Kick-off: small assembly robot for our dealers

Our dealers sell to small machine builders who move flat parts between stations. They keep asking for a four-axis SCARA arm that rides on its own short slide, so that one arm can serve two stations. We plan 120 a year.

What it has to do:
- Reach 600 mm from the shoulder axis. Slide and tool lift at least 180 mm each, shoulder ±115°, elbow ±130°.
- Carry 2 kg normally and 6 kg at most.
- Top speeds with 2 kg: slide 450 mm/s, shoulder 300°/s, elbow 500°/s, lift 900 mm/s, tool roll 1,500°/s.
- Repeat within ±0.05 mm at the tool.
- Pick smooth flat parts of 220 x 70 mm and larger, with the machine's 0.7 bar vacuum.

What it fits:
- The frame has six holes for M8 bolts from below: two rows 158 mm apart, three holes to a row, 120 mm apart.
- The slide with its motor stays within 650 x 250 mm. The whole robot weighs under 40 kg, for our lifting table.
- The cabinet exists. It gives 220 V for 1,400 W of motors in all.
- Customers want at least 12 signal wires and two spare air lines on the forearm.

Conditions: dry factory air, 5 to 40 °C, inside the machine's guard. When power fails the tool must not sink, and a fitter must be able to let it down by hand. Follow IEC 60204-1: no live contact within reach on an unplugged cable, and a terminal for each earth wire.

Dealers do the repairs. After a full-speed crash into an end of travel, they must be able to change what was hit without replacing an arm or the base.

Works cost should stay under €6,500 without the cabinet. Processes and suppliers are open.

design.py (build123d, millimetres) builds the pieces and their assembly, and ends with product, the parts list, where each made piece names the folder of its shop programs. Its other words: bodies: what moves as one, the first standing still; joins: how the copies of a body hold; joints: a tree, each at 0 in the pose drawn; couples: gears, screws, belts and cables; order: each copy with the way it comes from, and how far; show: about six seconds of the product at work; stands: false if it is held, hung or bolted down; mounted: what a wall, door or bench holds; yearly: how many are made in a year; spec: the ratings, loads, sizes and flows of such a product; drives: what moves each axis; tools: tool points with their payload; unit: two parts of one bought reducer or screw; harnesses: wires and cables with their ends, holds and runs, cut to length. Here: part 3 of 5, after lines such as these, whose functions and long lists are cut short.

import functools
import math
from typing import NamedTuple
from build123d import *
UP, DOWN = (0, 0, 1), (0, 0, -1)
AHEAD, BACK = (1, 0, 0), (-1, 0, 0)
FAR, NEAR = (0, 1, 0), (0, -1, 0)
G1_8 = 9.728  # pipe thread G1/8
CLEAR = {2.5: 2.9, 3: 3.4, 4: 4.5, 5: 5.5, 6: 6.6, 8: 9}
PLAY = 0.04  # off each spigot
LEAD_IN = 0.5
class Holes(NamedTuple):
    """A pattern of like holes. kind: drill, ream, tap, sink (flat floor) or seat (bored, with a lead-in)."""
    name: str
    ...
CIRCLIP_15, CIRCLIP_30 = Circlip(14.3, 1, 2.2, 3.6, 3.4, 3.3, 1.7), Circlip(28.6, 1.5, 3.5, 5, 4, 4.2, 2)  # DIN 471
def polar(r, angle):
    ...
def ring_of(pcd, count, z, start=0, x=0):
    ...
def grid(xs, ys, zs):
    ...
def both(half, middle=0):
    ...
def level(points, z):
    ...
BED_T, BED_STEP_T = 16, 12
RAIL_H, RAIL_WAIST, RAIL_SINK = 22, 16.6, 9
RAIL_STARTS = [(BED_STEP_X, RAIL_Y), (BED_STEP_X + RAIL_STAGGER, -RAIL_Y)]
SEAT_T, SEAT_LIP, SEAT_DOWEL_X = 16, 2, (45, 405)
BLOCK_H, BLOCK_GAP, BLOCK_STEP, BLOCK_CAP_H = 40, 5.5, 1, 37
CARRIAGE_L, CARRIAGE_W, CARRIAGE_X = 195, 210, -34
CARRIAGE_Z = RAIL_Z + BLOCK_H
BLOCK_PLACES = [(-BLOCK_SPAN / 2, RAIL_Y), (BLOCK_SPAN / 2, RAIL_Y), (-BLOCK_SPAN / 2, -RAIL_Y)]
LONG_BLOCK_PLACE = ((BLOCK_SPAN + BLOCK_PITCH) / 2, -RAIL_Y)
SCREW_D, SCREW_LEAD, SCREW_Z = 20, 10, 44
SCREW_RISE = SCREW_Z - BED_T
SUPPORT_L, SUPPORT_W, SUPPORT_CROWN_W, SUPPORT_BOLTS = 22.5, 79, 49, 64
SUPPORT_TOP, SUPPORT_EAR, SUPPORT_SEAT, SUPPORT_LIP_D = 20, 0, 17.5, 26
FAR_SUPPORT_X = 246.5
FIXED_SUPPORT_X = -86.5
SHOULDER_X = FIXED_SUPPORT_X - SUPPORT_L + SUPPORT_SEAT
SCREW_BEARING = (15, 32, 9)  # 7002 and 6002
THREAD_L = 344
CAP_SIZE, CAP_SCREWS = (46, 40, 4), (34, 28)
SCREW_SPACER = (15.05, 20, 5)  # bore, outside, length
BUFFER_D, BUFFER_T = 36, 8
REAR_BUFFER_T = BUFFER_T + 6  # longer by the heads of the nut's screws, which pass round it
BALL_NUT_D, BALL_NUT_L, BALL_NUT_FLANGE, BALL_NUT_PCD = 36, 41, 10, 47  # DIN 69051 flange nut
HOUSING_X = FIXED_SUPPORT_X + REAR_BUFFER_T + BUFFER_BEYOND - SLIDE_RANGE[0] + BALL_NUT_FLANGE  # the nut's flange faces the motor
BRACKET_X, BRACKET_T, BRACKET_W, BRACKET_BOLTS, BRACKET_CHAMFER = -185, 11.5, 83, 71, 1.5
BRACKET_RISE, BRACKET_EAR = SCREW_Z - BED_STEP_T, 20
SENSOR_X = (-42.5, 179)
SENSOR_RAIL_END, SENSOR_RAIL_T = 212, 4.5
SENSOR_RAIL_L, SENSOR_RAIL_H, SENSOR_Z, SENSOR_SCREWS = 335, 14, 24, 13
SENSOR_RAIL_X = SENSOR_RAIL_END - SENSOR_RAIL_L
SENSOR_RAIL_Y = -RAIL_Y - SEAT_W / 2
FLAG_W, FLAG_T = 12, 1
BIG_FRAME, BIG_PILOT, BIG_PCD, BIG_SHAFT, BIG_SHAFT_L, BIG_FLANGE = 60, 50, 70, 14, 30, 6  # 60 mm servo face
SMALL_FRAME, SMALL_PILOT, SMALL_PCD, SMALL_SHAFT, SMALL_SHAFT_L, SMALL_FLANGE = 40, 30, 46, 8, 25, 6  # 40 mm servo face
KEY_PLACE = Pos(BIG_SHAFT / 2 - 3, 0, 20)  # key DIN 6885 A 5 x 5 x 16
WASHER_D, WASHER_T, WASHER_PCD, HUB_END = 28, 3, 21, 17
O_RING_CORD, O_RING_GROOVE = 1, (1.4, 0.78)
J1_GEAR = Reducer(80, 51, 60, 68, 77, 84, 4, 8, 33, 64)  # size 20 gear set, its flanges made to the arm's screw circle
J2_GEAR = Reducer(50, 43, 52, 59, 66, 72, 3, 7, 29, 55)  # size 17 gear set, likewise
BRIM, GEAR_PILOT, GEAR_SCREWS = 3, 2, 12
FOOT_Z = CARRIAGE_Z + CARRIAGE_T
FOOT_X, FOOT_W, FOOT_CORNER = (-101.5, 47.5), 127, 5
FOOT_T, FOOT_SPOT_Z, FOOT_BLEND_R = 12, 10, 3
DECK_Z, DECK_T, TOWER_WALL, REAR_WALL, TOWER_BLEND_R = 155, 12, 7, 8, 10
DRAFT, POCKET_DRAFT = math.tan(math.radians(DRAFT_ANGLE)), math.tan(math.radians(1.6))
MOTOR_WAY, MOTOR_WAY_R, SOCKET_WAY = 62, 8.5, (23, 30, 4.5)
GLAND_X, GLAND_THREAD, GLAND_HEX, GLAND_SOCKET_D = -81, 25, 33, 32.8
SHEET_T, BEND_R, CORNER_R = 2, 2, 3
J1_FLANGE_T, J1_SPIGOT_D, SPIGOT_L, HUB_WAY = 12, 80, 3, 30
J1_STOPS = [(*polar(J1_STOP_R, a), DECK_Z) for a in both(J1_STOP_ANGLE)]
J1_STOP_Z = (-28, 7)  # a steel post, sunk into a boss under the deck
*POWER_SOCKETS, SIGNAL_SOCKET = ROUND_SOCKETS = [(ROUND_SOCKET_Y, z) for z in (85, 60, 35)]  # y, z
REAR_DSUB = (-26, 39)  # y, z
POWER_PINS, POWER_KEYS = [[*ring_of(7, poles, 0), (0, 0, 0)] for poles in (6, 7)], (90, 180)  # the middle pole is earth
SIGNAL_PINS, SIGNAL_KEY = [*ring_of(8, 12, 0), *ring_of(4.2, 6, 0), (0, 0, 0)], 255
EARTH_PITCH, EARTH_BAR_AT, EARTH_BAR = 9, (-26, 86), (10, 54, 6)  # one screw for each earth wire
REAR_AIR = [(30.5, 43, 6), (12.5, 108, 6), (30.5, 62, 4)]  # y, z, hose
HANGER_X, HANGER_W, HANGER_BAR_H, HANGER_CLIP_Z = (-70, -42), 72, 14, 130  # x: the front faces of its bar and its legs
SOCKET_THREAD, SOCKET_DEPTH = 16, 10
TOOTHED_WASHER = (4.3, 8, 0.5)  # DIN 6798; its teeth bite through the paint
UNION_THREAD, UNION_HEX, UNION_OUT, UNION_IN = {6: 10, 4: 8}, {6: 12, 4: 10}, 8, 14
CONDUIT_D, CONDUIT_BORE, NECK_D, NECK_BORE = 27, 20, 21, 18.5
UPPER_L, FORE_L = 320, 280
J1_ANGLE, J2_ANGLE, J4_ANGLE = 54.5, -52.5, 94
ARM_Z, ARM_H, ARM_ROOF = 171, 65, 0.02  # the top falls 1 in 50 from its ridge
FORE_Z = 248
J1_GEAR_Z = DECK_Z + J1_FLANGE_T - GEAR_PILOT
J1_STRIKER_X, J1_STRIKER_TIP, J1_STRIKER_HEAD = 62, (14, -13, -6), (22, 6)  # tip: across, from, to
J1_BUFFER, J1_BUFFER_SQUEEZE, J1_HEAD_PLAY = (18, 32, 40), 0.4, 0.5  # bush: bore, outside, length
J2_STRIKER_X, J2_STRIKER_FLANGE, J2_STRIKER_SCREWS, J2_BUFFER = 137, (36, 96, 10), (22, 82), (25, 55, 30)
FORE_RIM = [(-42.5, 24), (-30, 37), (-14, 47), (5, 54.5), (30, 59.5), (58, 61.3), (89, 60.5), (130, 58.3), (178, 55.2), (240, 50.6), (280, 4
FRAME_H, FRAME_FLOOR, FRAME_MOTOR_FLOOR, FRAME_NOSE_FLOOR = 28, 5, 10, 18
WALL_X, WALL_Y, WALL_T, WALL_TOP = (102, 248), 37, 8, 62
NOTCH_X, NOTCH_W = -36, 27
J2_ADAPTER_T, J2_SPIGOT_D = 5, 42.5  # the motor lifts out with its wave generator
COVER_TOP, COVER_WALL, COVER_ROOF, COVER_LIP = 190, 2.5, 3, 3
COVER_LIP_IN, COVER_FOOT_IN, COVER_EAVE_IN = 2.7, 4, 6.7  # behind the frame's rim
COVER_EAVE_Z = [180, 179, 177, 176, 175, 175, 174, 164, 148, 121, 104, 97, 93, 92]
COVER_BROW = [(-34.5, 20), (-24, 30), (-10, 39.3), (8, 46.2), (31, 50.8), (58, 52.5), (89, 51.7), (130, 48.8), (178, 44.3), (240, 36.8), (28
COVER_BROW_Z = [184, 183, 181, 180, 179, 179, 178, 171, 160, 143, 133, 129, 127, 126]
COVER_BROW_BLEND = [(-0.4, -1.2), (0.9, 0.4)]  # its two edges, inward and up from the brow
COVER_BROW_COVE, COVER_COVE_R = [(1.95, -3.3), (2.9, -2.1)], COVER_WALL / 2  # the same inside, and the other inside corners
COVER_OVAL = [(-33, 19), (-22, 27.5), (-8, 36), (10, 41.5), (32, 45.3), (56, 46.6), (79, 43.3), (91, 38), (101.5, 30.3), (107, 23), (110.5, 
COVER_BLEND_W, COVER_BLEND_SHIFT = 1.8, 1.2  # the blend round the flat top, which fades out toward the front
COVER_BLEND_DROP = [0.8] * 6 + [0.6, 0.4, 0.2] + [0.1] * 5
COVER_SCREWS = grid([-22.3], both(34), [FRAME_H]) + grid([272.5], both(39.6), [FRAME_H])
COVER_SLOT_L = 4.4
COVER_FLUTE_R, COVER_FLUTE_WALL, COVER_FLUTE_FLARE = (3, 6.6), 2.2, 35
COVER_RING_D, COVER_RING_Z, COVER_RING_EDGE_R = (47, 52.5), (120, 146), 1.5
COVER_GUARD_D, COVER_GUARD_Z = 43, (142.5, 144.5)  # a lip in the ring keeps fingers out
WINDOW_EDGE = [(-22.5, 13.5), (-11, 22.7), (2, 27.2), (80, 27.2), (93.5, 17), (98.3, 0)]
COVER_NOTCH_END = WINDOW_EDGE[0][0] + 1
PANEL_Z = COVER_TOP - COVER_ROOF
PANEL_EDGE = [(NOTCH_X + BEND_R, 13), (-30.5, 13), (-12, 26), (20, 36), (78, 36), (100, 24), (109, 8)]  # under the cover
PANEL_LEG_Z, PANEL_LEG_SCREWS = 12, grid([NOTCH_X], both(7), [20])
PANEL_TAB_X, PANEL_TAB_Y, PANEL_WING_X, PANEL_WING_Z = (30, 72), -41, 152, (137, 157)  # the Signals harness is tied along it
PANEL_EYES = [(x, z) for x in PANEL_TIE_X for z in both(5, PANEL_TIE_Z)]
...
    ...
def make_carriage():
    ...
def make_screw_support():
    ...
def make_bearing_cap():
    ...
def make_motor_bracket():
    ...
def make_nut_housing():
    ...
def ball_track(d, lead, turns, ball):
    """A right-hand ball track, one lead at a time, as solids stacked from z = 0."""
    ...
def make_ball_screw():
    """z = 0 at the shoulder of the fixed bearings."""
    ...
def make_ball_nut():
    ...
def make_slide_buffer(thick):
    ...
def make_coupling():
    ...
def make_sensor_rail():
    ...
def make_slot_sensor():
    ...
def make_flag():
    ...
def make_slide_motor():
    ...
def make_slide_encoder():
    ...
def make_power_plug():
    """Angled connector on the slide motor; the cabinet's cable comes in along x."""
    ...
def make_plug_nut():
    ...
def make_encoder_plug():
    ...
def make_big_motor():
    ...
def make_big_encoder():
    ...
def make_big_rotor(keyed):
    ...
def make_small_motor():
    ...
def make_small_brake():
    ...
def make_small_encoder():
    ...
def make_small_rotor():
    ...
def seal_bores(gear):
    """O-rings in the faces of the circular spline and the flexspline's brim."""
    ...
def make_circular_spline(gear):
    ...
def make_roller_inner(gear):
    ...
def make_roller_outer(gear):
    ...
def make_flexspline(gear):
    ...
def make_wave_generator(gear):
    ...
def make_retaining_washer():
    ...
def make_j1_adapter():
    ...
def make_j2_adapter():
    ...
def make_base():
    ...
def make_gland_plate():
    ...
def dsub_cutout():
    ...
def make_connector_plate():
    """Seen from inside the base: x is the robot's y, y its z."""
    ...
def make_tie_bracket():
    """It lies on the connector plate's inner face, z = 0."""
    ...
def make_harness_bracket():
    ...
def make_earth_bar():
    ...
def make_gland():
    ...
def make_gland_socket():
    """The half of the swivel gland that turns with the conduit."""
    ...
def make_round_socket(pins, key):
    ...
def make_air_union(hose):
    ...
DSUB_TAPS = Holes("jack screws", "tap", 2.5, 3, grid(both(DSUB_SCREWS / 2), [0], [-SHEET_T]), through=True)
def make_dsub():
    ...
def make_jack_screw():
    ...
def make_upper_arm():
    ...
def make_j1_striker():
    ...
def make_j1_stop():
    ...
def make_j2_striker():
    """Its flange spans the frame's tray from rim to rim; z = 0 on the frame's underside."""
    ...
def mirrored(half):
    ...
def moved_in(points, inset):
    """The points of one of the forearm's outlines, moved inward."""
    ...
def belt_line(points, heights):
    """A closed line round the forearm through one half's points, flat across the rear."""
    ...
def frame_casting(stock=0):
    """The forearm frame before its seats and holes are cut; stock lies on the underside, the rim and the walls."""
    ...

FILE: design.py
def make_forearm_frame():
    with BuildPart() as frame:
        add(frame_casting())
        with BuildSketch(Plane.XY.offset(FRAME_MOTOR_FLOOR)):
            RectangleRounded(MOTOR_WAY, MOTOR_WAY, MOTOR_WAY_R)
        extrude(amount=FRAME_H, mode=CUT)
        slab((2 * NOTCH_X, NOTCH_X), both(NOTCH_W / 2), (0, FRAME_H), CUT)
        drill(*FRAME_HOLES)
    return frame.part


def cover_body(wall):
    """Foot, eave, brow and the flat oval, the last two with blends; with a wall, the room inside."""
    drop = COVER_ROOF if wall else 0
    lines = [(moved_in(FORE_RIM, COVER_FOOT_IN + wall), FRAME_H - drop),
             (moved_in(FORE_RIM, COVER_EAVE_IN + wall), [z - drop / 2 for z in COVER_EAVE_Z])]
    if wall:
        lines += [(moved_in(COVER_BROW, inset), [z + rise for z in COVER_BROW_Z]) for inset, rise in COVER_BROW_COVE]
        lines += [(moved_in(COVER_OVAL, wall / 2), COVER_TOP - drop)]
    else:
        lines += [(moved_in(COVER_BROW, inset), [z + rise for z in COVER_BROW_Z]) for inset, rise in COVER_BROW_BLEND]
        lines += [(COVER_OVAL, [COVER_TOP - z for z in COVER_BLEND_DROP]),
                  ([(x + COVER_BLEND_SHIFT, y) for x, y in moved_in(COVER_OVAL, COVER_BLEND_W)], COVER_TOP)]
    return Solid.make_loft([belt_line(points, heights) for points, heights in lines], ruled=True)


def screw_flutes(wall=0):
    """Upright flutes over the cover's screws; they flare out into the skin, and widen upward."""
    with BuildPart() as flutes:
        for x, y, _ in COVER_SCREWS:
            way = math.copysign(90 if x > 0 else 125, y)
            for z, r in zip((0, COVER_TOP + 1), COVER_FLUTE_R):
                apex = Vector(x, y) - Vector(polar((r + wall) / math.sin(math.radians(COVER_FLUTE_FLARE)), way))
                with BuildSketch(Plane.XY.offset(z)) as section:
                    Polygon(apex, *[apex + Vector(polar(40, side)) for side in both(COVER_FLUTE_FLARE, way)], align=None)
                    fillet(section.vertices().sort_by_distance(apex)[0], r + wall)
            loft(ruled=True)
    return flutes.part


def cover_room():
    with BuildPart() as room:
        add(cover_body(COVER_WALL))
        fillet(room.faces().sort_by(Axis.X)[0].edges().sort_by(SortBy.LENGTH)[-2:], COVER_WALL)
        fillet(room.faces().sort_by(Axis.Z)[-1].edges(), COVER_COVE_R)
        add(screw_flutes(COVER_FLUTE_WALL), mode=CUT)
        fillet([e for e in room.edges(Select.NEW) if e.center().Z > FRAME_H], COVER_COVE_R)
    return room.part


def cover_outside():
    low, high = COVER_RING_Z
    with BuildPart() as ring:
        Cone(COVER_RING_D[1] / 2 + DRAFT * (high - low), COVER_RING_D[1] / 2, high - low, align=ON_BASE)
        fillet(ring.edges().sort_by(Axis.Z)[-1], COVER_RING_EDGE_R)
    with BuildPart() as skin:
        add(cover_body(0))
        add(screw_flutes(), mode=CUT)
        extrude(Face(belt_line(moved_in(FORE_RIM, COVER_LIP_IN), FRAME_H)), COVER_LIP, UP)
        add(Pos(FORE_L, 0, low) * ring.part)
        rod(COVER_RING_D[0], COVER_GUARD_Z[1], high, [(FORE_L, 0)], CUT)
    return skin.part

def cover_ways():
    """The openings that the mould's core forms."""
    low, high = COVER_RING_Z[0], COVER_GUARD_Z[0]
    with BuildPart() as ways:
        rod(COVER_GUARD_D, *COVER_GUARD_Z, [(FORE_L, 0)])
        with Locations((FORE_L, 0, low)):
            Cone(COVER_RING_D[0] / 2 + DRAFT * (high - low), COVER_RING_D[0] / 2, high - low, align=ON_BASE)
        with BuildSketch(Plane.XY.offset(PANEL_Z - 1)):  # window over the user panel
            with BuildLine():
                ThreePointArc(*WINDOW_EDGE[:3])
                Line(*WINDOW_EDGE[2:4])
                Spline(*WINDOW_EDGE[3:], tangents=[(1, 0), (0, -1)])
                mirror(about=Plane.XZ)
                Line(*mirrored(WINDOW_EDGE[:1]))
            make_face()
        extrude(amount=COVER_ROOF + 2)
        with BuildSketch(Plane.XY.offset(FRAME_H - 1)):  # the rear screws place the cover, the front ones stand in slots
            with Locations(*level(COVER_SCREWS[:2], 0)):
                Circle(CLEAR[3] / 2)
            with Locations(*level(COVER_SCREWS[2:], 0)):
                SlotOverall(COVER_SLOT_L, CLEAR[3])
        extrude(amount=COVER_LIP + 2)
        rod(CLEAR[3], PANEL_Z - 1, COVER_TOP + 1, PANEL_SCREWS)
    return ways.part


def cover_moulding():
    """It leaves the mould with its rear wall closed, which keeps the sides from warping."""
    with BuildPart() as moulding:
        add(cover_outside())
        add(cover_room(), mode=CUT)
        add(cover_ways(), mode=CUT)
    return moulding.part


def make_cover():
    with BuildPart() as cover:
        add(cover_moulding())
        slab((2 * NOTCH_X, COVER_NOTCH_END), both(NOTCH_W / 2), (FRAME_H, COVER_TOP), CUT)  # milled, for the panel's leg
    return cover.part


def panel_face():
    """The flat top of the user panel, up to the bend of its leg."""
    with BuildSketch() as face:
        Polygon(*mirrored(PANEL_EDGE)[::-1], align=None)
        fillet([v for v in face.vertices() if v.X > PANEL_EDGE[1][0] + 1], 10)
        with Locations(DSUB_AT):
            add(dsub_cutout(), mode=CUT)
        holes = [(PORT_D, (PORT_X, 0)), (BUTTON_THREAD + 0.3, BUTTON_AT), (LAMP_THREAD + 0.3, LAMP_AT)]
        holes += [(CLEAR[3], (PORT_X + x, y)) for x, y, _ in SWIVEL_TAPS.at] + [(CLEAR[4], p[:2]) for p in STAY_TOP_HOLES.at]
        holes += [(CLINCH_HOLE, p[:2]) for p in PANEL_SCREWS]
        for d, at in holes + [(UNION_THREAD[hose] + 0.3, (x, y)) for x, y, hose in PANEL_AIR]:
            with Locations(at):
                Circle(d / 2, mode=CUT)
    return face.sketch


def panel_wing():
    """The side tab below its bend, and the wing that runs forward from it; heights are the forearm's."""
    (rear, front), (low, high), top = PANEL_TAB_X, PANEL_WING_Z, PANEL_Z - SHEET_T - BEND_R
    with BuildSketch() as wing:
        Polygon((rear, top), (rear, low), (PANEL_WING_X, low), (PANEL_WING_X, high), (front, high), (front, top), align=None)
        fillet([v for v in wing.vertices() if v.Y < top - 1], CORNER_R)
        with Locations(*PANEL_EYES):
            Circle(TIE_EYE_D / 2, mode=CUT)
    return wing.sketch


def make_user_panel():
    """z = 0 on its top face."""
    x, y, z = NOTCH_X - SHEET_T / 2, PANEL_TAB_Y - SHEET_T / 2, -SHEET_T / 2
    with BuildPart() as panel:
        extrude(panel_face(), -SHEET_T)
        extrude(bent_strip([(PANEL_EDGE[1][0], z), (x, z), (x, PANEL_LEG_Z - PANEL_Z)], Plane.XZ), PANEL_EDGE[0][1], both=True)
        tab = bent_strip([(-PANEL_EDGE[3][1], z), (y, z), (y, PANEL_WING_Z[1] - PANEL_Z)], Plane.YZ.offset(PANEL_TAB_X[0]))
        extrude(tab, PANEL_TAB_X[1] - PANEL_TAB_X[0], AHEAD)
        extrude(Pos(0, PANEL_TAB_Y, -PANEL_Z) * (Plane.XZ * panel_wing()), SHEET_T, NEAR)
        rod(CLEAR[3], NOTCH_X - SHEET_T, NOTCH_X, [(y, h - PANEL_Z) for _, y, h in PANEL_LEG_SCREWS], CUT, Plane.YZ)
    return panel.part


def make_panel_stay():
    top, leg, foot = PANEL_Z - 1.5 * SHEET_T, STAY_Y[1] + SHEET_T / 2, FRAME_H + SHEET_T / 2
    with BuildPart() as stay:
        extrude(bent_strip([(STAY_Y[0], top), (leg, top), (leg, foot), (STAY_Y[2], foot)], Plane.YZ.offset(STAY_X[0])), STAY_X[1] - STAY_X[0], AHEAD)
        slab((STAY_X[1], STAY_WING_X), both(SHEET_T / 2, leg), STAY_WING_Z)
        fillet(stay.edges().filter_by(Axis.Y).group_by(Axis.X)[-1], CORNER_R)
        rod(CLIP_NUT_HOLE, -STAY_Y[1] - SHEET_T, -STAY_Y[1], [(CLIP_SCREW_X, CLIP_Z)], CUT, Plane.XZ)
        rod(CLEAR[4], FRAME_H, FRAME_H + SHEET_T, STAY_TAPS.at, CUT)
        rod(TIE_EYE_D, -STAY_Y[1] - SHEET_T, -STAY_Y[1], STAY_EYES, CUT, Plane.XZ)
        drill(STAY_TOP_HOLES)
    return stay.part


def make_clip_band():
    """Its legs lie on z = 0 along x, and the bundle runs along y."""
    with BuildPart() as band:
        slab((0, CLIP_END), both(CLIP_W / 2), (0, 2 * CLIP_T))
        fillet(band.edges().filter_by(Axis.Z).group_by(Axis.X)[-1], 0.4 * CLIP_W)
        rod(2 * CLIP_RISE, *both(CLIP_W / 2), [(0, CLIP_RISE)], plane=Plane.XZ)
        rod(CLIP_D + 2 * CLIP_LINER, *both(CLIP_W), [(0, CLIP_RISE)], CUT, Plane.XZ)
        rod(5.3, 0, 2 * CLIP_T, [(CLIP_REACH, 0)], CUT)
    return band.part


def make_clip_liner():
    with BuildPart() as liner:
        rod(CLIP_D + 2 * CLIP_LINER, *both(CLIP_W / 2 + 1.2), [(0, CLIP_RISE)], plane=Plane.XZ)
        rod(CLIP_D, *both(CLIP_W), [(0, CLIP_RISE)], CUT, Plane.XZ)
    return liner.part


SWIVEL_INSIDE = [(SWIVEL_BEARING[1] + 0.6, 0), (SWIVEL_BEARING[1], -0.3), (SWIVEL_BEARING[1], -SWIVEL_SEAT), (SWIVEL_LIP_D, -SWIVEL_SEAT), (SWIVEL_LIP_D, -SWIVEL_H)]


def make_swivel_housing():
    with BuildPart() as housing:
        turned([*SWIVEL_INSIDE, (SWIVEL_D, -SWIVEL_H), (SWIVEL_D, 0)])
        drill(SWIVEL_TAPS)
    return housing.part


BUSH_OUTSIDE = [(SWIVEL_BEARING[0] - 0.6, BUSH_Z[0]), (SWIVEL_BEARING[0], BUSH_Z[0] + 0.3), (SWIVEL_BEARING[0], 0), (BUSH_NECK[0], 0), BUSH_NECK,
                (BUSH_D, BUSH_NECK[1]), (BUSH_D, BUSH_Z[1])]
BUSH_MOUTH = [(BUSH_CORE + 3, BUSH_Z[0]), (BUSH_CORE + 1, BUSH_Z[0] + 0.6), (BUSH_CORE, BUSH_Z[0] + 2)]


def make_swivel_bush():
    with BuildPart() as bush:
        turned([*BUSH_OUTSIDE, (GLAND_THREAD, BUSH_Z[1]), (GLAND_THREAD, BUSH_THREAD_Z), (BUSH_CORE, BUSH_THREAD_Z), *BUSH_MOUTH[::-1]])  # M25 x 1.5
        add(Pos(0, 0, BUSH_CLIP_Z - BUSH_GROOVE[1]) * make_spacer(BUSH_GROOVE[0], BUSH_D, BUSH_GROOVE[1]), mode=CUT)
        for side in (-1, 1):
            slab(both(BUSH_D), (side * BUSH_FLATS / 2, side * BUSH_D), (BUSH_Z[1] - BUSH_FLATS_H, BUSH_Z[1]), CUT)
    return bush.part


def make_elbow():
    """Swivel elbow of the conduit; z = 0 on its bearings, the conduit leaves along x."""
    height, mouth = ELBOW_RISE + ELBOW_R, ELBOW_CONE + ELBOW_SOCKET_L
    with BuildPart() as socket:
        turned([(NECK_BORE, 0), (NECK_D, 0), (ELBOW_SOCKET_D, ELBOW_CONE), (ELBOW_SOCKET_D, mouth - LEAD_IN), (ELBOW_SOCKET_D - 2 * LEAD_IN, mouth),
                (CONDUIT_D, mouth), (CONDUIT_D, ELBOW_CONE + 2), (NECK_BORE, 3)])
        with Locations((0, 0, mouth - 7.5)):
            with PolarLocations(ELBOW_SOCKET_D / 2, 4):  # windows of the latch ring
                Box(3.6, 15, 7.5, mode=CUT)
    with BuildPart() as elbow:
        turned([(NECK_BORE + 3, ELBOW_FOOT_Z), (GLAND_THREAD, ELBOW_FOOT_Z), (GLAND_THREAD, BUSH_Z[1]), (BUSH_D, BUSH_Z[1]), (BUSH_D, ELBOW_RISE - 1.5),
                (BUSH_D - 3, ELBOW_RISE), (NECK_BORE, ELBOW_RISE), (NECK_BORE, ELBOW_FOOT_Z + 7)])
        for side in (-1, 1):
            slab(both(BUSH_D), (side * ELBOW_FLATS / 2, side * BUSH_D), (BUSH_Z[1], ELBOW_RISE), CUT)
        with BuildSketch(Plane.XY.offset(ELBOW_RISE)):
            Circle(NECK_D / 2)
            Rectangle(NECK_D + 0.4, 0.4)  # seam of the mould
            Circle(NECK_BORE / 2, mode=CUT)
        revolve(axis=Axis((ELBOW_R, 0, ELBOW_RISE), FAR), revolution_arc=90)
        add(Location((ELBOW_R, 0, height), (0, 90, 0)) * socket.part)
    return elbow.part


def make_lamp():
    with BuildPart() as lamp:
        rod(19, 0, 14)
        fillet(lamp.edges().sort_by(Axis.Z)[-1], 9)
        rod(22, 0, 3)
        rod(LAMP_THREAD, -PANEL_PART_DEPTH, 0)
    return lamp.part


def make_button():
    with BuildPart() as button:
        turned([(0, -PANEL_PART_DEPTH), (BUTTON_THREAD, -PANEL_PART_DEPTH), (BUTTON_THREAD, 0), (10.5, 0), (10.5, 3.5), (9.5, 4), (0, 4)])
    return button.part


def board_outline():
    """It narrows toward the nose, as the cover does."""
    half = [(x - sum(BOARD_X) / 2 + more, y + BOARD_MARGIN) for x, y, more in zip(BOARD_X, BOARD_Y, both(BOARD_MARGIN))]
    with BuildSketch() as outline:
        Polygon(*mirrored(half)[::-1], align=None)
        fillet(outline.vertices(), BOARD_MARGIN)
    return outline.sketch


def make_board():
    with BuildPart() as board:
        extrude(board_outline(), BOARD_T)
        rod(3.2, 0, BOARD_T, BOARD_HOLES, CUT)
        rod(CELL_HOLDER_HOLES[0], 0, BOARD_T, grid([CELL_X], both(CELL_HOLDER_HOLES[1] / 2), [0]), CUT)
    return board.part


# ================================================================ belt drives and quill
def take_up_slots(spacing):
    with BuildSketch() as slots:
        with GridLocations(spacing, 2 * WALL_Y, 2, 2):
            SlotCenterToCenter(BELT_TAKE_UP, CLEAR[4])
    return slots.sketch


@functools.cache
def make_motor_plate():
    with BuildPart() as plate:
        with BuildSketch():
            RectangleRounded(*MOTOR_PLATE[:2], 3)
            add(take_up_slots(MOTOR_PLATE_SCREWS), mode=CUT)
        extrude(amount=MOTOR_PLATE[2])
        rod(PULL_EYE_D, 0, MOTOR_PLATE[2], PULL_EYES, CUT)
        drill(*MOTOR_PLATE_HOLES)
    return plate.part


def make_holder():
    with BuildPart() as holder:
        with BuildSketch():
            RectangleRounded(*HOLDER[:2], 3)
            add(take_up_slots(HOLDER_SCREWS), mode=CUT)
        extrude(amount=HOLDER[2])
        rod(HOLDER_BOSS[0], -HOLDER_BOSS[1], 0)
        drill(*HOLDER_HOLES)
    return holder.part


COUNTER_END = COUNTER_L + COUNTER_THREAD_L
COUNTER_OUTSIDE = [(6.4, COUNTER_END), (8, COUNTER_END - 0.8), (8, COUNTER_L), (COUNTER_D - 0.6, COUNTER_L), (COUNTER_D, COUNTER_L - 0.3), (COUNTER_D, 0),
                   (COUNTER_HEAD[0], 0), (COUNTER_HEAD[0], -COUNTER_HEAD[1])]
COUNTER_RELIEF = (6.2, 2)  # behind the M8 thread


def make_countershaft():
    with BuildPart() as shaft:
        turned([(0, COUNTER_END), *COUNTER_OUTSIDE, (0, -COUNTER_HEAD[1])])
        add(Pos(0, 0, COUNTER_L) * make_spacer(COUNTER_RELIEF[0], 9, COUNTER_RELIEF[1]), mode=CUT)
        add(COUNTER_KEY_PLACE * make_key(*COUNTER_KEY), mode=CUT)
        hexagon(COUNTER_SOCKET[0], -COUNTER_HEAD[1], COUNTER_SOCKET[1] - COUNTER_HEAD[1], mode=CUT)
        drill(Holes("pilot of the socket", "drill", *COUNTER_PILOT, [(0, 0, -COUNTER_HEAD[1])], UP))
    return shaft.part


@functools.cache
def pulley_section(teeth):
    """HTD 3M: round grooves with rounded tips, the first on +x."""
    r = pitch_r(teeth) - BELT_LAND
    with BuildSketch() as section:
        Circle(r)
        with PolarLocations(r, teeth):
            SlotOverall(2 * GROOVE_DEPTH, 2 * GROOVE_R, mode=CUT)
        fillet([v for v in section.vertices() if math.hypot(v.X, v.Y) > r - 0.01], GROOVE_TIP_R)
    return section.sketch


def make_pulley(teeth, belt_width, on_motor):
    """A stock pulley about the belt's middle: with hub and set screw for a motor, or keyed for the countershaft."""
    half, r = belt_width / 2 + PULLEY_MARGIN, pitch_r(teeth) - BELT_LAND
    with BuildPart() as pulley:
        extrude(Pos(0, 0, -half) * pulley_section(teeth), 2 * half, UP)
        if teeth < WHEEL_TEETH:
            for z in (-half, half - PULLEY_FLANGE):
                rod(2 * r + 4.5, z, z + PULLEY_FLANGE)
        if on_motor:
            rod(PULLEY_HUB[0], half, half + PULLEY_HUB[1])
            rod(SMALL_SHAFT + 0.02, -half, half + PULLEY_HUB[1], mode=CUT)
            drill(PULLEY_TAPS)
        else:
            rod(10.02, -half, half, mode=CUT)
            slab((0, 6.4), both(COUNTER_KEY[0] / 2 + 0.01), both(half), CUT)
    return pulley.part


def make_nut_wheel(thick):
    """The 60-tooth pulley that is screwed onto a quill nut; z = 0 on the nut's face."""
    with BuildPart() as wheel:
        extrude(pulley_section(WHEEL_TEETH), thick, UP)
        turned([(0, 0), (WHEEL_BORE + 2 * LEAD_IN, 0), (WHEEL_BORE, LEAD_IN), (WHEEL_BORE, thick), (0, thick)], CUT)
        drill(*wheel_holes(thick))
    return wheel.part


def make_belt(belt):
    """Round a wheel at the origin and its pinion on -x; a tooth lies at each end."""
    r1, r2, span = pitch_r(WHEEL_TEETH), pitch_r(belt.pinion), belt.span
    wrap = math.pi / 2 + math.asin((r1 - r2) / span)
    run = span * math.sin(wrap)

    def point(s, out):
        """s along the pitch line from the wheel's far side, out from it."""
        straight = min(max(s - r1 * wrap, 0), run)
        if straight < run:
            angle = min(s / r1, wrap)
            return (r1 + out) * math.cos(angle) - straight * math.sin(wrap), (r1 + out) * math.sin(angle) + straight * math.cos(wrap)
        angle = wrap + (s - r1 * wrap - run) / r2
        return (r2 + out) * math.cos(angle) - span, (r2 + out) * math.sin(angle)
    tooth = [(-u, depth) for u, depth in BELT_TOOTH[::-1]] + BELT_TOOTH
    inside = [point(k * BELT_PITCH + u, -BELT_LAND - depth) for k in range(belt.teeth // 2 + 1) for u, depth in tooth][len(BELT_TOOTH):-len(BELT_TOOTH)]
    (x1, y1), (x2, y2) = point(r1 * wrap, BELT_BACK), point(r1 * wrap + run, BELT_BACK)
    with BuildPart() as band:
        with BuildSketch():
            with BuildLine():
                ThreePointArc((x1, -y1), (r1 + BELT_BACK, 0), (x1, y1))
                Line((x1, y1), (x2, y2))
                ThreePointArc((x2, y2), (-span - r2 - BELT_BACK, 0), (x2, -y2))
                Line((x2, -y2), (x1, -y1))
            make_face()
            Polygon(*mirrored(inside), align=None, mode=CUT)
        extrude(amount=belt.width / 2, both=True)
    return band.part


def nut_seat_outline():
    with BuildSketch() as outline:
        with Locations((FORE_L, 0)):
            Circle(NUT_FLANGE[0] / 2)
            Rectangle(NUT_FLANGE[0] + 2, NUT_FLATS + 1, mode=Mode.INTERSECT)
        Polygon(*mirrored([*[(x, wall_y(x) + WALL_T / 2) for x in (NUT_SEAT_X, WALL_X[1])], (WALL_X[1] + 14, NUT_FLATS / 2 + 0.5), (FORE_L, NUT_FLATS / 2 + 0.5)])[::-1], align=None)
        fillet([v for v in outline.vertices() if abs(v.X - WALL_X[1] - 14) < 0.01], 8)
    return outline.sketch


def make_nut_seat():
    with BuildPart() as seat:
        extrude(nut_seat_outline(), NUT_SEAT_T)
        drill(*NUT_SEAT_HOLES)
    return seat.part


@functools.cache
def make_nut_ring():
    """Flanged outer ring of a rotary nut's bearing; z = 0 under the flange."""
    with BuildPart() as ring:
        with BuildSketch():
            Circle(NUT_FLANGE[0] / 2)
            Rectangle(NUT_FLANGE[0] + 2, NUT_FLATS, mode=Mode.INTERSECT)
        extrude(amount=NUT_FLANGE[1])
        rod(NUT_RING_D - PLAY, -NUT_RING_H, 0)
        rod(NUT_D + 0.1, -NUT_RING_H, NUT_FLANGE[1], mode=CUT)
        rod(NUT_D + 5.1, -10.05, 0.05, mode=CUT)  # ball race
        drill(NUT_RING_TAPS)
    return ring.part


def make_quill_nut(length):
    """z = 0 on the face that takes the wheel, the body below."""
    with BuildPart() as nut:
        rod(NUT_D, -length, 0)
        rod(WHEEL_BORE - PLAY, 0, 2)
        rod(NUT_D + 5, *NUT_RACE_Z)  # its bearing's balls
        rod(QUILL_D + 0.06, -length, 2, mode=CUT)
        drill(NUT_TAPS)
        with Locations((0, 0, -length)):
            with PolarLocations(NUT_D / 2, 4, 35):  # clips of the wiper cap
                Box(3.5, 8, 6, mode=CUT)
    return nut.part


def make_quill():
    """The screw track and the three spline tracks run out through both ends, where its maker runs the nuts on."""
    with BuildPart() as quill:
        add(ball_track(QUILL_D, QUILL_LEAD, QUILL_L // QUILL_LEAD, 3))
        for z, way in ((0, 1), (QUILL_L, -1)):
            turned([(QUILL_D - 2 * LEAD_IN, z), (QUILL_D + 2 * LEAD_IN, z), (QUILL_D + 2 * LEAD_IN, z + 2 * way * LEAD_IN)], CUT)
        rod(2.5, 0, QUILL_L, ring_of(QUILL_D + 1.2, 3, 0, 30), CUT)
        rod(QUILL_THREAD, QUILL_L, QUILL_L + QUILL_THREAD_L)
        rod(QUILL_BORE, 0, QUILL_L + QUILL_THREAD_L, mode=CUT)
        slab((-QUILL_D, QUILL_FLAT - QUILL_D / 2), both(QUILL_D), both(5, TOOL_SEAT / 2), CUT)
        with Locations(Location((0, QUILL_D / 2, 10), (90, 0, 0))):  # dimple 3 x 90 degrees
            Cone(1.5, 0, 1.5, align=ON_BASE, mode=CUT)
    return quill.part


def collar_inside(height):
    return [(QUILL_D + 1, 0), (QUILL_D, LEAD_IN), (QUILL_D, height - LEAD_IN), (QUILL_D + 1, height)]


def split_collar(outside, height, holes):
    with BuildPart() as collar:
        turned([*collar_inside(height), (outside, height), (outside, 0)])
        slab((0, outside), both(SLIT / 2), (0, height), CUT)
        drill(*holes)
    return collar.part


def make_stop_collar():
    return split_collar(COLLAR_D, COLLAR_H, COLLAR_HOLES)


def make_tool_clamp():
    return split_collar(CLAMP_D, CLAMP_H, CLAMP_HOLES)


QUILL_CAP_BRIM = QUILL_CAP_H - QUILL_CAP_STEP[1]
QUILL_CAP_OUTSIDE = [(QUILL_CAP_STEP[0], QUILL_CAP_H), (QUILL_CAP_STEP[0], QUILL_CAP_BRIM), (COLLAR_D - 2 * QUILL_CAP_CHAMFER, QUILL_CAP_BRIM),
                     (COLLAR_D, QUILL_CAP_BRIM - QUILL_CAP_CHAMFER), (COLLAR_D, 0)]
QUILL_CAP_INSIDE = [(QUILL_THREAD, 0), (QUILL_THREAD, QUILL_CAP_THREAD_L), (QUILL_THREAD_CORE, QUILL_CAP_THREAD_L), (QUILL_THREAD_CORE, QUILL_CAP_BORE_L),
                    (HOSE_BUSH_SEAT, QUILL_CAP_BORE_L), (HOSE_BUSH_SEAT, QUILL_CAP_H)]


def make_quill_cap():
    with BuildPart() as cap:
        turned(QUILL_CAP_OUTSIDE + QUILL_CAP_INSIDE)
        drill(*QUILL_CAP_HOLES)
    return cap.part


# ================================================================ tool
def make_tool_plate():
    with BuildPart() as plate:
        slab(both(TOOL_L / 2), both(TOOL_W / 2), (-TOOL_T, 0))
        drill(*TOOL_HOLES)
    return plate.part


def make_cup_bar():
    with BuildPart() as bar:
        slab(CUP_BAR_X, both(CUP_BAR_W / 2), (-CUP_BAR_T, 0))
        with BuildSketch():  # vacuum gallery, closed by the plate over flange sealant
            SlotCenterToCenter(2 * CUP_X, GALLERY[0])
        extrude(amount=-GALLERY[1], mode=CUT)
        with BuildSketch(Pos(-TOOL_L / 2, 0)):
            SlotCenterToCenter(PRY_SLOT_L, PRY_SLOT[0], rotation=90)
        extrude(amount=-PRY_SLOT[1], mode=CUT)
        drill(*CUP_BAR_HOLES)
    return bar.part


def make_barb():
    with BuildPart() as barb:
        turned([(2, -4), (4, -4), (4, 0), (5, 0), (5, 1), (3.6, 1), (3.6, 5), (4.2, 5), (3.6, 6.5), (2, 6.5)])
    return barb.part


def make_barb_cap():
    with BuildPart() as cap:
        turned([(3.6, 1.5), (5.4, 1.5), (5.4, 7.5), (0, 7.5), (0, 6.5), (3.6, 6.5)])
    return cap.part


def make_inlet():
    with BuildPart() as fitting:
        turned([(2, -4), (5, -4), (5, 0), (8, 0), (8, INLET_H), (4, INLET_H), (4, 2), (2, 2)])
    return fitting.part


def make_port_plug():
    with BuildPart() as plug:
        turned([(0, -4), (4, -4), (4, 0), (5, 0), (5, 2.2), (0, 2.2)])
        hexagon(2, 0.5, 2.2, mode=CUT)
    return plug.part


# The oval cup's back and lip stand on the cup bar's underside, z = 0; the stem has z = 0 under its head.
@functools.cache
def make_cup_stem():
    with BuildPart() as stem:
        hexagon(14, 0, 5)
        rod(G1_8, -CUP_BACK_T - 7, 0)
        rod(4, -CUP_BACK_T - 7, 5, mode=CUT)
    return stem.part


def cup_section(width, z):
    with BuildSketch(Plane.XY.offset(z)) as section:
        SlotCenterToCenter(CUP_L - CUP_W, width)
    return section.sketch


def make_cup_back():
    with BuildPart() as back:
        extrude(cup_section(CUP_BACK_W, 0), CUP_BACK_T)
        rod(10, 0, CUP_BACK_T, CUP_TAPS.at, CUT)
    return back.part


def make_cup():
    lip = CUP_BACK_T + CUP_H
    with BuildPart() as cup:
        loft([cup_section(width, z) for width, z in ((CUP_BACK_W, CUP_BACK_T), (CUP_BACK_W, lip - CUP_HOLLOW - 2), (CUP_W, lip - 1), (CUP_W, lip))], ruled=True)
        loft([cup_section(CUP_BACK_W - 3, lip - CUP_HOLLOW), cup_section(CUP_W - 2, lip)], ruled=True, mode=CUT)
        rod(21, CUP_BACK_T, lip, CUP_TAPS.at, CUT)  # wells for the hollow screws
    return cup.part


# ================================================================ where the pieces stand
def facing(origin, way):
    """A place whose z points along the way and whose y, if it can, points up."""
    across = Vector(UP).cross(Vector(way))
    return Plane(origin, across if across.length else AHEAD, way).location


def up(z):
    return Pos(0, 0, z)


def spin(angle):
    return Rot(0, 0, angle)


def heads(place, holes, grip, at=None):
    """The places of screws that point into the holes, with their heads a grip before the mouths."""
    return [place * facing(p, -Vector(holes.way)) * up(grip) for p in at or holes.at]


def sunk(place, holes, at=None):
    return heads(place, holes, -holes.depth, at)


FLIP = Rot(180, 0, 0)
BED = Location()
SEATS = [Pos(x, y, BED_T) for x, y in RAIL_STARTS]
CARRIAGE = Pos(CARRIAGE_X, 0, CARRIAGE_Z)
FIXED_END, FAR_END = facing((FIXED_SUPPORT_X, 0, SCREW_Z), BACK), facing((FAR_SUPPORT_X, 0, SCREW_Z), AHEAD)
BALL_SCREW, BRACKET = (facing((x, 0, SCREW_Z), AHEAD) for x in (SHOULDER_X, BRACKET_X))
FIXED_BEARINGS = [FIXED_END * up(SUPPORT_L - SUPPORT_SEAT + z) for z in (0, SCREW_BEARING[2])]
BEARING_CAP = FIXED_BEARINGS[1] * up(SCREW_BEARING[2])
HOUSING, BALL_NUT = Pos(HOUSING_X, 0, SCREW_Z) * spin(180), facing((HOUSING_X, 0, SCREW_Z), BACK)
POWER_PLUG = Pos(BRACKET_X - 50, 0, SCREW_Z + BIG_FRAME / 2)
ENCODER_PLUG = Pos(BRACKET_X - 72, 11, SCREW_Z + BIG_FRAME / 2) * spin(25)
SENSOR_RAIL = facing((SENSOR_RAIL_X, SENSOR_RAIL_Y, SENSOR_Z), NEAR)
SENSORS = [facing((x, SENSOR_RAIL_Y - SENSOR_RAIL_T, SENSOR_Z), NEAR) for x in SENSOR_X]

BASE = up(FOOT_Z)
J1_ADAPTER = BASE * up(DECK_Z)
J1_MOTOR = J1_ADAPTER * up(-SPIGOT_L) * spin(180)
J1_FIXED = BASE * up(J1_GEAR_Z) * spin(180)
J1_OUTPUT = J1_FIXED * spin(J1_ANGLE)
GLAND = BASE * Pos(GLAND_X, 0, DECK_Z + SHEET_T)
REAR_PLATE = BASE * facing((FOOT_X[0] - SHEET_T, 0, 0), AHEAD)
EARTH = REAR_PLATE * Pos(*EARTH_BAR_AT, SHEET_T)
ANCHOR = REAR_PLATE * up(SHEET_T)
BASE_CLIP = BASE * facing((HANGER_X[0] - SHEET_T, 0, HANGER_CLIP_Z), BACK)
POWER = [BASE * facing((FOOT_X[0] - SHEET_T, *p), BACK) for p in POWER_SOCKETS]
SIGNAL, REAR_USER, *REAR_UNIONS = (BASE * facing((FOOT_X[0] - SHEET_T, *p[:2]), BACK) for p in (SIGNAL_SOCKET, REAR_DSUB, *REAR_AIR))
REAR_USER *= spin(90)

ARM = BASE * up(ARM_Z) * spin(J1_ANGLE)
FORE = ARM * Pos(UPPER_L, 0, FORE_Z - ARM_Z) * spin(J2_ANGLE)
J2_MOTOR = FORE * up(FRAME_MOTOR_FLOOR + J2_ADAPTER_T) * FLIP
J2_FIXED = FORE * up(GEAR_PILOT) * FLIP

J2_OUTPUT = J2_FIXED * spin(J2_ANGLE)
PANEL = FORE * up(PANEL_Z)
LAMP, BUTTON, PANEL_USER, *PANEL_UNIONS = (PANEL * Pos(*p[:2]) for p in (LAMP_AT, BUTTON_AT, DSUB_AT, *PANEL_AIR))
SWIVEL = PANEL * Pos(PORT_X, 0, -SHEET_T)
SWIVEL_BEARINGS = [SWIVEL * up(z - SWIVEL_SEAT) for z in (0, SWIVEL_BEARING[2])]
ELBOW = Pos(SWIVEL.position) * spin(math.degrees(math.atan2(-SWIVEL.position.Y, GLAND_X - SWIVEL.position.X)))
TRUNK_CLIP = FORE * facing((CLIP_SCREW_X + CLIP_REACH, STAY_Y[1] + SHEET_T, CLIP_Z), FAR)
BOARD = FORE * Pos(sum(BOARD_X) / 2, 0, BOARD_Z)

J3_PLATE, J4_PLATE = FORE * Pos(J3_MOTOR_X, 0, WALL_TOP), FORE * Pos(J4_MOTOR_X, 0, FRAME_H)
J3_MOTOR, J4_MOTOR = (plate * up(MOTOR_PLATE[2]) * FLIP for plate in (J3_PLATE, J4_PLATE))
J3_PULLEY, J4_PULLEY = FORE * Pos(J3_MOTOR_X, 0, LIFT_BELT.z), FORE * Pos(J4_MOTOR_X, 0, MOTOR_BELT.z)
COUNTER = FORE * Pos(COUNTER_X, 0, 0)
NOSE = FORE * Pos(FORE_L, 0, 0)
SPLINE_NUT = NOSE * up(SPLINE_NUT_TOP)
SCREW_NUT = NOSE * up(SCREW_NUT_Z) * FLIP
SPLINE_RING, SCREW_RING = NOSE * up(NUT_RING_H), NOSE * up(WALL_TOP) * FLIP
QUILL = NOSE * up(QUILL_Z) * spin(J4_ANGLE)
COLLAR, QUILL_CAP, CUP_BAR = QUILL * up(TOOL_SEAT), QUILL * up(QUILL_L), QUILL * up(-TOOL_T)
UNDER_SHEET = up(-SHEET_T) * FLIP
SEAL_Z = O_RING_GROOVE[1] / 2

if __name__ == "__main__":
    assembly = Compound(children=[
        BED * make_bed(),  # Bed-1
        *[place * make_dowel(5, 20) for place in heads(BED, BED_DOWELS, -10)],  # Seat dowel
        *[place * make_dowel(6, 16) for place in sunk(BED, BED_SUPPORT_PINS)],  # Support dowel
        *[place * make_dowel(4, 12) for place in sunk(BED, BED_BRACKET_PINS)],  # Bracket dowel
        *[place * make_spacer(*TOOTHED_WASHER) for place in heads(BED, BED_EARTH_TAP, 0)],  # Bed earth lock washer
        *[place * make_button_screw(4, 8) for place in heads(BED, BED_EARTH_TAP, TOOTHED_WASHER[2])],  # Bed earth screw
        *[place * make_rail_seat() for place in SEATS],  # Rail seat
        *[place * up(SEAT_T) * make_rail() for place in SEATS],  # Rail
        *[place * make_cap_screw(6, 40) for place in heads(BED, BED_RAIL_TAPS, SEAT_T + RAIL_H - RAIL_SINK)],  # Rail screw
        *[place * make_cap_screw(6, 25) for seat in SEATS for place in heads(seat, SEAT_END_TAP, RAIL_H - RAIL_SINK)],  # Rail end screw
        *[CARRIAGE * Pos(x, y, -BLOCK_H) * make_guide_block(2) for x, y in BLOCK_PLACES],  # Guide block
        CARRIAGE * Pos(*LONG_BLOCK_PLACE, -BLOCK_H) * make_guide_block(3),  # Long guide block-1
        FIXED_END * make_screw_support(),  # Screw support-1
        FAR_END * make_screw_support(),  # Screw support-2
        *[place * make_cap_screw(6, 40) for place in heads(BED, BED_SUPPORT_TAPS, SCREW_RISE + SUPPORT_EAR)],  # Support screw
        FIXED_END * make_slide_buffer(REAR_BUFFER_T),  # Rear slide buffer-1
        FAR_END * make_slide_buffer(BUFFER_T),  # Slide buffer-1
        *[place * make_outer_ring(*SCREW_BEARING) for place in FIXED_BEARINGS],  # Fixed bearing outer ring
        *[place * make_inner_ring(*SCREW_BEARING) for place in FIXED_BEARINGS],  # Fixed bearing inner ring
        BEARING_CAP * make_bearing_cap(),  # Bearing cap-1
        *[place * make_cap_screw(4, 10) for place in heads(BEARING_CAP * up(-SUPPORT_L), CAP_TAPS, CAP_SIZE[2])],  # Bearing cap screw
        BEARING_CAP * make_spacer(*SCREW_SPACER),  # Screw spacer-1
        BEARING_CAP * up(SCREW_SPACER[2]) * make_nut(15, 22, 8),  # Screw lock nut-1
        BALL_SCREW * up(THREAD_L) * make_outer_ring(*SCREW_BEARING),  # Far bearing outer ring-1
        BALL_SCREW * up(THREAD_L) * make_inner_ring(*SCREW_BEARING),  # Far bearing inner ring-1
        BALL_SCREW * up(THREAD_L + SCREW_BEARING[2]) * make_circlip(CIRCLIP_15),  # Screw circlip-1
        BALL_SCREW * make_ball_screw(),  # Ball screw-1
        BALL_NUT * make_ball_nut(),  # Ball nut-1
        HOUSING * make_nut_housing(),  # Nut housing-1
        *[place * make_dowel(5, 16) for place in sunk(HOUSING, HOUSING_PINS)],  # Housing dowel
        *[place * make_cap_screw(6, 20) for place in heads(HOUSING, HOUSING_NUT_TAPS, BALL_NUT_FLANGE)],  # Ball nut screw
        BRACKET * up(BRACKET_T + 0.5) * make_coupling(),  # Coupling-1
        BRACKET * make_motor_bracket(),  # Motor bracket-1
        *[place * make_cap_screw(5, 30) for place in heads(BED, BED_BRACKET_TAPS, BRACKET_EAR)],  # Bracket screw
        BRACKET * make_slide_motor(),  # Slide motor-1
        BRACKET * make_slide_encoder(),  # Slide encoder-1
        BRACKET * make_big_rotor(False),  # Slide rotor-1
        POWER_PLUG * make_power_plug(),  # Slide power connector-1
        POWER_PLUG * facing((10, 0, 9.5), AHEAD) * make_plug_nut(),  # Slide connector nut-1
        ENCODER_PLUG * make_encoder_plug(),  # Slide encoder connector-1
        *[place * make_cap_screw(5, 16) for place in heads(BRACKET, BRACKET_TAPS, BIG_FLANGE)],  # Slide motor screw
        SENSOR_RAIL * make_sensor_rail(),  # Sensor rail-1
        *[place * make_button_screw(3, 8) for place in sunk(SENSOR_RAIL, SENSOR_RAIL_SINKS)],  # Sensor rail screw
        *[place * make_slot_sensor() for place in SENSORS],  # Slot sensor
        *[place * make_button_screw(3, 5) for place in heads(SENSOR_RAIL, SENSOR_TAPS, 1.5)],  # Sensor screw
        CARRIAGE * make_carriage(),  # Carriage-1
        *[place * make_cap_screw(6, 20) for place in sunk(CARRIAGE, CARRIAGE_HOLES[1], BLOCK_SCREWS)],  # Block screw
        *[place * make_cap_screw(6, 25) for place in sunk(CARRIAGE, CARRIAGE_HOLES[1], HOUSING_SCREWS)],  # Housing screw
        CARRIAGE * facing((0, -CARRIAGE_W / 2, 0), NEAR) * make_flag(),  # Sensor flag-1
        *[place * make_button_screw(3, 6) for place in heads(CARRIAGE, FLAG_TAPS, FLAG_T)],  # Flag screw
        *[place * make_dowel(5, 20) for place in heads(CARRIAGE, FOOT_PINS, -11)],  # Foot dowel
        BASE * make_base(),  # Base-1
        *[place * make_cap_screw(6, 30) for place in heads(CARRIAGE, FOOT_TAPS, FOOT_SPOT_Z)],  # Foot bolt
        *[place * make_dowel(4, 16) for place in heads(BASE, J1_FLANGE_PINS, -7.5)],  # J1 adapter dowel
        J1_ADAPTER * make_j1_adapter(),  # J1 adapter-1
        *[place * make_cap_screw(3, 16) for place in sunk(J1_ADAPTER, J1_FLANGE_SINKS)],  # J1 adapter screw
        J1_MOTOR * up(SEAL_Z) * make_o_ring(BIG_PILOT - 0.2),  # J1 motor O-ring-1
        J1_MOTOR * make_big_motor(),  # J1 motor-1
        J1_MOTOR * make_big_encoder(),  # J1 encoder-1
        J1_MOTOR * make_big_rotor(True),  # J1 rotor-1
        J1_MOTOR * KEY_PLACE * make_key(5, 16),  # J1 key-1
        *[place * make_cap_screw(4, 12) for place in heads(J1_ADAPTER, J1_MOTOR_TAPS, BIG_FLANGE)],  # J1 motor screw
        J1_FIXED * make_circular_spline(J1_GEAR),  # J1 circular spline-1
        J1_FIXED * make_roller_inner(J1_GEAR),  # J1 crossed roller inner ring-1
        J1_OUTPUT * make_roller_outer(J1_GEAR),  # J1 crossed roller outer ring-1
        J1_OUTPUT * make_flexspline(J1_GEAR),  # J1 flexspline-1
        J1_FIXED * make_wave_generator(J1_GEAR),  # J1 wave generator-1
        J1_FIXED * up(SEAL_Z) * make_o_ring(seal_bores(J1_GEAR)[0]),  # J1 input O-ring-1
        J1_OUTPUT * up(J1_GEAR.height - SEAL_Z) * make_o_ring(seal_bores(J1_GEAR)[1]),  # J1 output O-ring-1
        *[place * make_cap_screw(3, 20) for place in sunk(J1_ADAPTER, J1_SPLINE_SINKS)],  # J1 spline screw
        J1_FIXED * up(HUB_END) * make_retaining_washer(),  # J1 retaining washer-1
        J1_FIXED * up(HUB_END + WASHER_T) * make_cap_screw(4, 12),  # J1 shaft screw-1
        *[place * make_cap_screw(3, 10) for place in heads(J1_FIXED, HUB_TAPS, WASHER_T)],  # J1 hub screw
        BASE * up(DECK_Z) * make_gland_plate(),  # Gland plate-1
        *[place * make_cap_screw(2.5, 8) for place in heads(BASE, GLAND_PLATE_TAPS, SHEET_T)],  # Gland plate screw
        GLAND * make_gland(),  # Conduit gland-1
        GLAND * make_gland_socket(),  # Gland socket-1
        GLAND * UNDER_SHEET * make_nut(GLAND_THREAD, 30, 5),  # Gland nut-1
        *[BASE * Pos(p) * make_j1_stop() for p in J1_STOPS],  # J1 stop post
        *[place * make_cap_screw(5, 45) for place in heads(BASE, J1_STOP_TAPS, J1_STOP_Z[1] - J1_STOP_Z[0])],  # J1 stop screw
        BASE * make_harness_bracket(),  # Harness bracket-1
        *[place * make_button_screw(4, 10) for place in heads(BASE, HANGER_TAPS, SHEET_T)],  # Harness bracket screw
        BASE_CLIP * Pos(CLIP_REACH, 0) * UNDER_SHEET * make_clinch_nut(5, CLIP_NUT_HOLE, 8.7, 2),  # Base clip nut-1
        BASE_CLIP * make_clip_band(),  # Base clip-1
        BASE_CLIP * make_clip_liner(),  # Base clip liner-1
        BASE_CLIP * Pos(CLIP_REACH, 0, 2 * CLIP_T) * make_button_screw(5, 6),  # Base clip screw-1
        REAR_PLATE * make_connector_plate(),  # Connector plate-1
        *[place * make_spacer(*TOOTHED_WASHER) for place in heads(BASE, REAR_PLATE_TAPS, SHEET_T)],  # Connector plate lock washer
        *[place * make_button_screw(4, 10) for place in heads(BASE, REAR_PLATE_TAPS, SHEET_T + TOOTHED_WASHER[2])],  # Connector plate screw
        EARTH * make_earth_bar(),  # Earth bar-1
        *[place * make_spacer(*TOOTHED_WASHER) for place in heads(EARTH, EARTH_BAR_TAPS, SHEET_T)],  # Earth bar lock washer
        *[place * make_button_screw(4, 8) for place in heads(EARTH, EARTH_BAR_TAPS, SHEET_T + TOOTHED_WASHER[2])],  # Earth bar screw
        *[place * make_spacer(*TOOTHED_WASHER) for place in heads(EARTH, EARTH_TERMINALS, 0)],  # Earth lock washer
        *[place * make_button_screw(4, 6) for place in heads(EARTH, EARTH_TERMINALS, TOOTHED_WASHER[2])],  # Earth screw
        POWER[0] * make_round_socket(POWER_PINS[0], POWER_KEYS[0]),  # Power socket-1
        POWER[1] * make_round_socket(POWER_PINS[1], POWER_KEYS[1]),  # Quill power socket-1
        SIGNAL * make_round_socket(SIGNAL_PINS, SIGNAL_KEY),  # Signal socket-1
        ANCHOR * make_tie_bracket(),  # Tie bracket-1
        *[place * UNDER_SHEET * up(SHEET_T) * make_nut(SOCKET_THREAD, 19, 3) for place in (*POWER, SIGNAL)],  # Socket nut
        REAR_USER * make_dsub(),  # Base D-sub-1
        *[place * make_jack_screw() for place in heads(REAR_USER, DSUB_TAPS, SHEET_T)],  # Base jack screw
        *[place * make_air_union(6) for place in REAR_UNIONS[:2]],  # Base air union
        *[place * UNDER_SHEET * make_nut(UNION_THREAD[6], 13, 3) for place in REAR_UNIONS[:2]],  # Base union nut
        REAR_UNIONS[2] * make_air_union(4),  # Base small air union-1
        REAR_UNIONS[2] * UNDER_SHEET * make_nut(UNION_THREAD[4], 11, 3),  # Base small union nut-1
        ARM * make_upper_arm(),  # Upper arm-1
        *[place * make_cap_screw(4, 35) for place in sunk(ARM, J1_OUTPUT_SINKS)],  # Shoulder screw
        ARM * Pos(J1_STRIKER_X, 0) * make_j1_striker(),  # J1 striker-1
        ARM * Pos(J1_STRIKER_X, 0) * make_spacer(J1_BUFFER[0], J1_BUFFER[1] + J1_BUFFER_SQUEEZE, J1_BUFFER[2]),  # J1 buffer-1
        *[place * make_cap_screw(3, 25) for place in sunk(ARM, J2_OUTPUT_SINKS)],  # Elbow screw
        FORE * make_forearm_frame(),  # Forearm frame-1
        FORE * Pos(J2_STRIKER_X, 0) * make_j2_striker(),  # J2 striker-1
        FORE * Pos(J2_STRIKER_X, 0, -J2_STRIKER_FLANGE[2]) * FLIP * make_spacer(*J2_BUFFER),  # J2 buffer-1
        *[place * make_cap_screw(5, 16) for place in sunk(FORE * Pos(J2_STRIKER_X, 0), J2_STRIKER_SINKS)],  # J2 striker screw
        J2_FIXED * make_circular_spline(J2_GEAR),  # J2 circular spline-1
        J2_FIXED * make_roller_inner(J2_GEAR),  # J2 crossed roller inner ring-1
        J2_OUTPUT * make_roller_outer(J2_GEAR),  # J2 crossed roller outer ring-1
        J2_OUTPUT * make_flexspline(J2_GEAR),  # J2 flexspline-1
        J2_FIXED * make_wave_generator(J2_GEAR),  # J2 wave generator-1
        J2_FIXED * up(SEAL_Z) * make_o_ring(seal_bores(J2_GEAR)[0]),  # J2 input O-ring-1
        J2_OUTPUT * up(J2_GEAR.height - SEAL_Z) * make_o_ring(seal_bores(J2_GEAR)[1]),  # J2 output O-ring-1
        *[place * make_cap_screw(3, 16) for place in sunk(FORE, J2_SPLINE_SINKS)],  # J2 spline screw
        FORE * up(FRAME_MOTOR_FLOOR) * make_j2_adapter(),  # J2 adapter-1
        J2_MOTOR * make_big_motor(),  # J2 motor-1
        J2_MOTOR * make_big_encoder(),  # J2 encoder-1
        J2_MOTOR * make_big_rotor(True),  # J2 rotor-1
        J2_MOTOR * KEY_PLACE * make_key(5, 16),  # J2 key-1
        *[place * make_cap_screw(4, 20) for place in heads(FORE, J2_MOTOR_TAPS, J2_ADAPTER_T + BIG_FLANGE)],  # J2 motor screw
        J2_FIXED * up(HUB_END) * make_retaining_washer(),  # J2 retaining washer-1
        J2_FIXED * up(HUB_END + WASHER_T) * make_cap_screw(4, 12),  # J2 shaft screw-1
        *[place * make_cap_screw(3, 10) for place in heads(J2_FIXED, HUB_TAPS, WASHER_T)],  # J2 hub screw
        SPLINE_RING * make_nut_ring(),  # Spline nut bearing-1
        SPLINE_NUT * make_quill_nut(SPLINE_NUT_L),  # Spline nut-1
        *[place * make_cap_screw(4, 20) for place in heads(SPLINE_RING, NUT_RING_TAPS, NUT_RING_H)],  # Spline nut screw
        SPLINE_NUT * make_nut_wheel(ROLL_WHEEL_T),  # J4 nut pulley-1
        *[place * make_cap_screw(4, 12) for place in heads(SPLINE_NUT, NUT_TAPS, WHEEL_WEB)],  # J4 pulley screw
        COUNTER * up(COUNTER_Z) * make_countershaft(),  # Countershaft-1
        COUNTER * up(COUNTER_Z) * COUNTER_KEY_PLACE * make_key(*COUNTER_KEY),  # Countershaft key-1
        COUNTER * up(MOTOR_BELT.z) * make_pulley(WHEEL_TEETH, MOTOR_BELT.width, False),  # Countershaft large pulley-1
        COUNTER * up(ROLL_BELT.z) * make_pulley(ROLL_BELT.pinion, ROLL_BELT.width, False),  # Countershaft small pulley-1
        COUNTER * up(COUNTER_PULLEY_TOP) * make_spacer(*LOW_SPACER),  # Pulley spacer-1
        COUNTER * up(COUNTER_BEARING_Z[0]) * make_outer_ring(*COUNTER_BEARING, COUNTER_FLANGE),  # Countershaft bearing outer ring-1
        COUNTER * up(COUNTER_BEARING_Z[0]) * make_inner_ring(*COUNTER_BEARING),  # Countershaft bearing inner ring-1
        COUNTER * up(COUNTER_BEARING_Z[1]) * FLIP * make_outer_ring(*COUNTER_BEARING, COUNTER_FLANGE),  # Countershaft bearing outer ring-2
        COUNTER * up(COUNTER_BEARING_Z[1]) * FLIP * make_inner_ring(*COUNTER_BEARING),  # Countershaft bearing inner ring-2
        COUNTER * up(COUNTER_BEARING_Z[0] + COUNTER_BEARING[2]) * make_spacer(*MID_SPACER),  # Bearing spacer-1
        COUNTER * up(COUNTER_BEARING_Z[1]) * make_nylon_nut(8, 13, 6.8, 9.2),  # Countershaft nut-1
        COUNTER * up(WALL_TOP) * make_holder(),  # Countershaft holder-1
        *[place * make_spacer(*SLOT_WASHER) for place in heads(FORE, HOLDER_TAPS, HOLDER[2])],  # Holder washer
        *[place * make_cap_screw(4, 16) for place in heads(FORE, HOLDER_TAPS, HOLDER[2] + SLOT_WASHER[2])],  # Holder screw
        NOSE * up(ROLL_BELT.z) * make_belt(ROLL_BELT),  # J4 output belt-1
        COUNTER * up(MOTOR_BELT.z) * make_belt(MOTOR_BELT),  # J4 motor belt-1
        J4_PLATE * make_motor_plate(),  # Motor plate-1
        J4_MOTOR * make_small_motor(),  # J4 motor-1
        J4_MOTOR * make_small_brake(),  # J4 brake-1
        J4_MOTOR * make_small_encoder(),  # J4 encoder-1
        J4_MOTOR * make_small_rotor(),  # J4 rotor-1
        *[place * make_cap_screw(4, 10) for place in heads(J4_PLATE, SMALL_MOTOR_TAPS, SMALL_FLANGE)],  # J4 motor screw
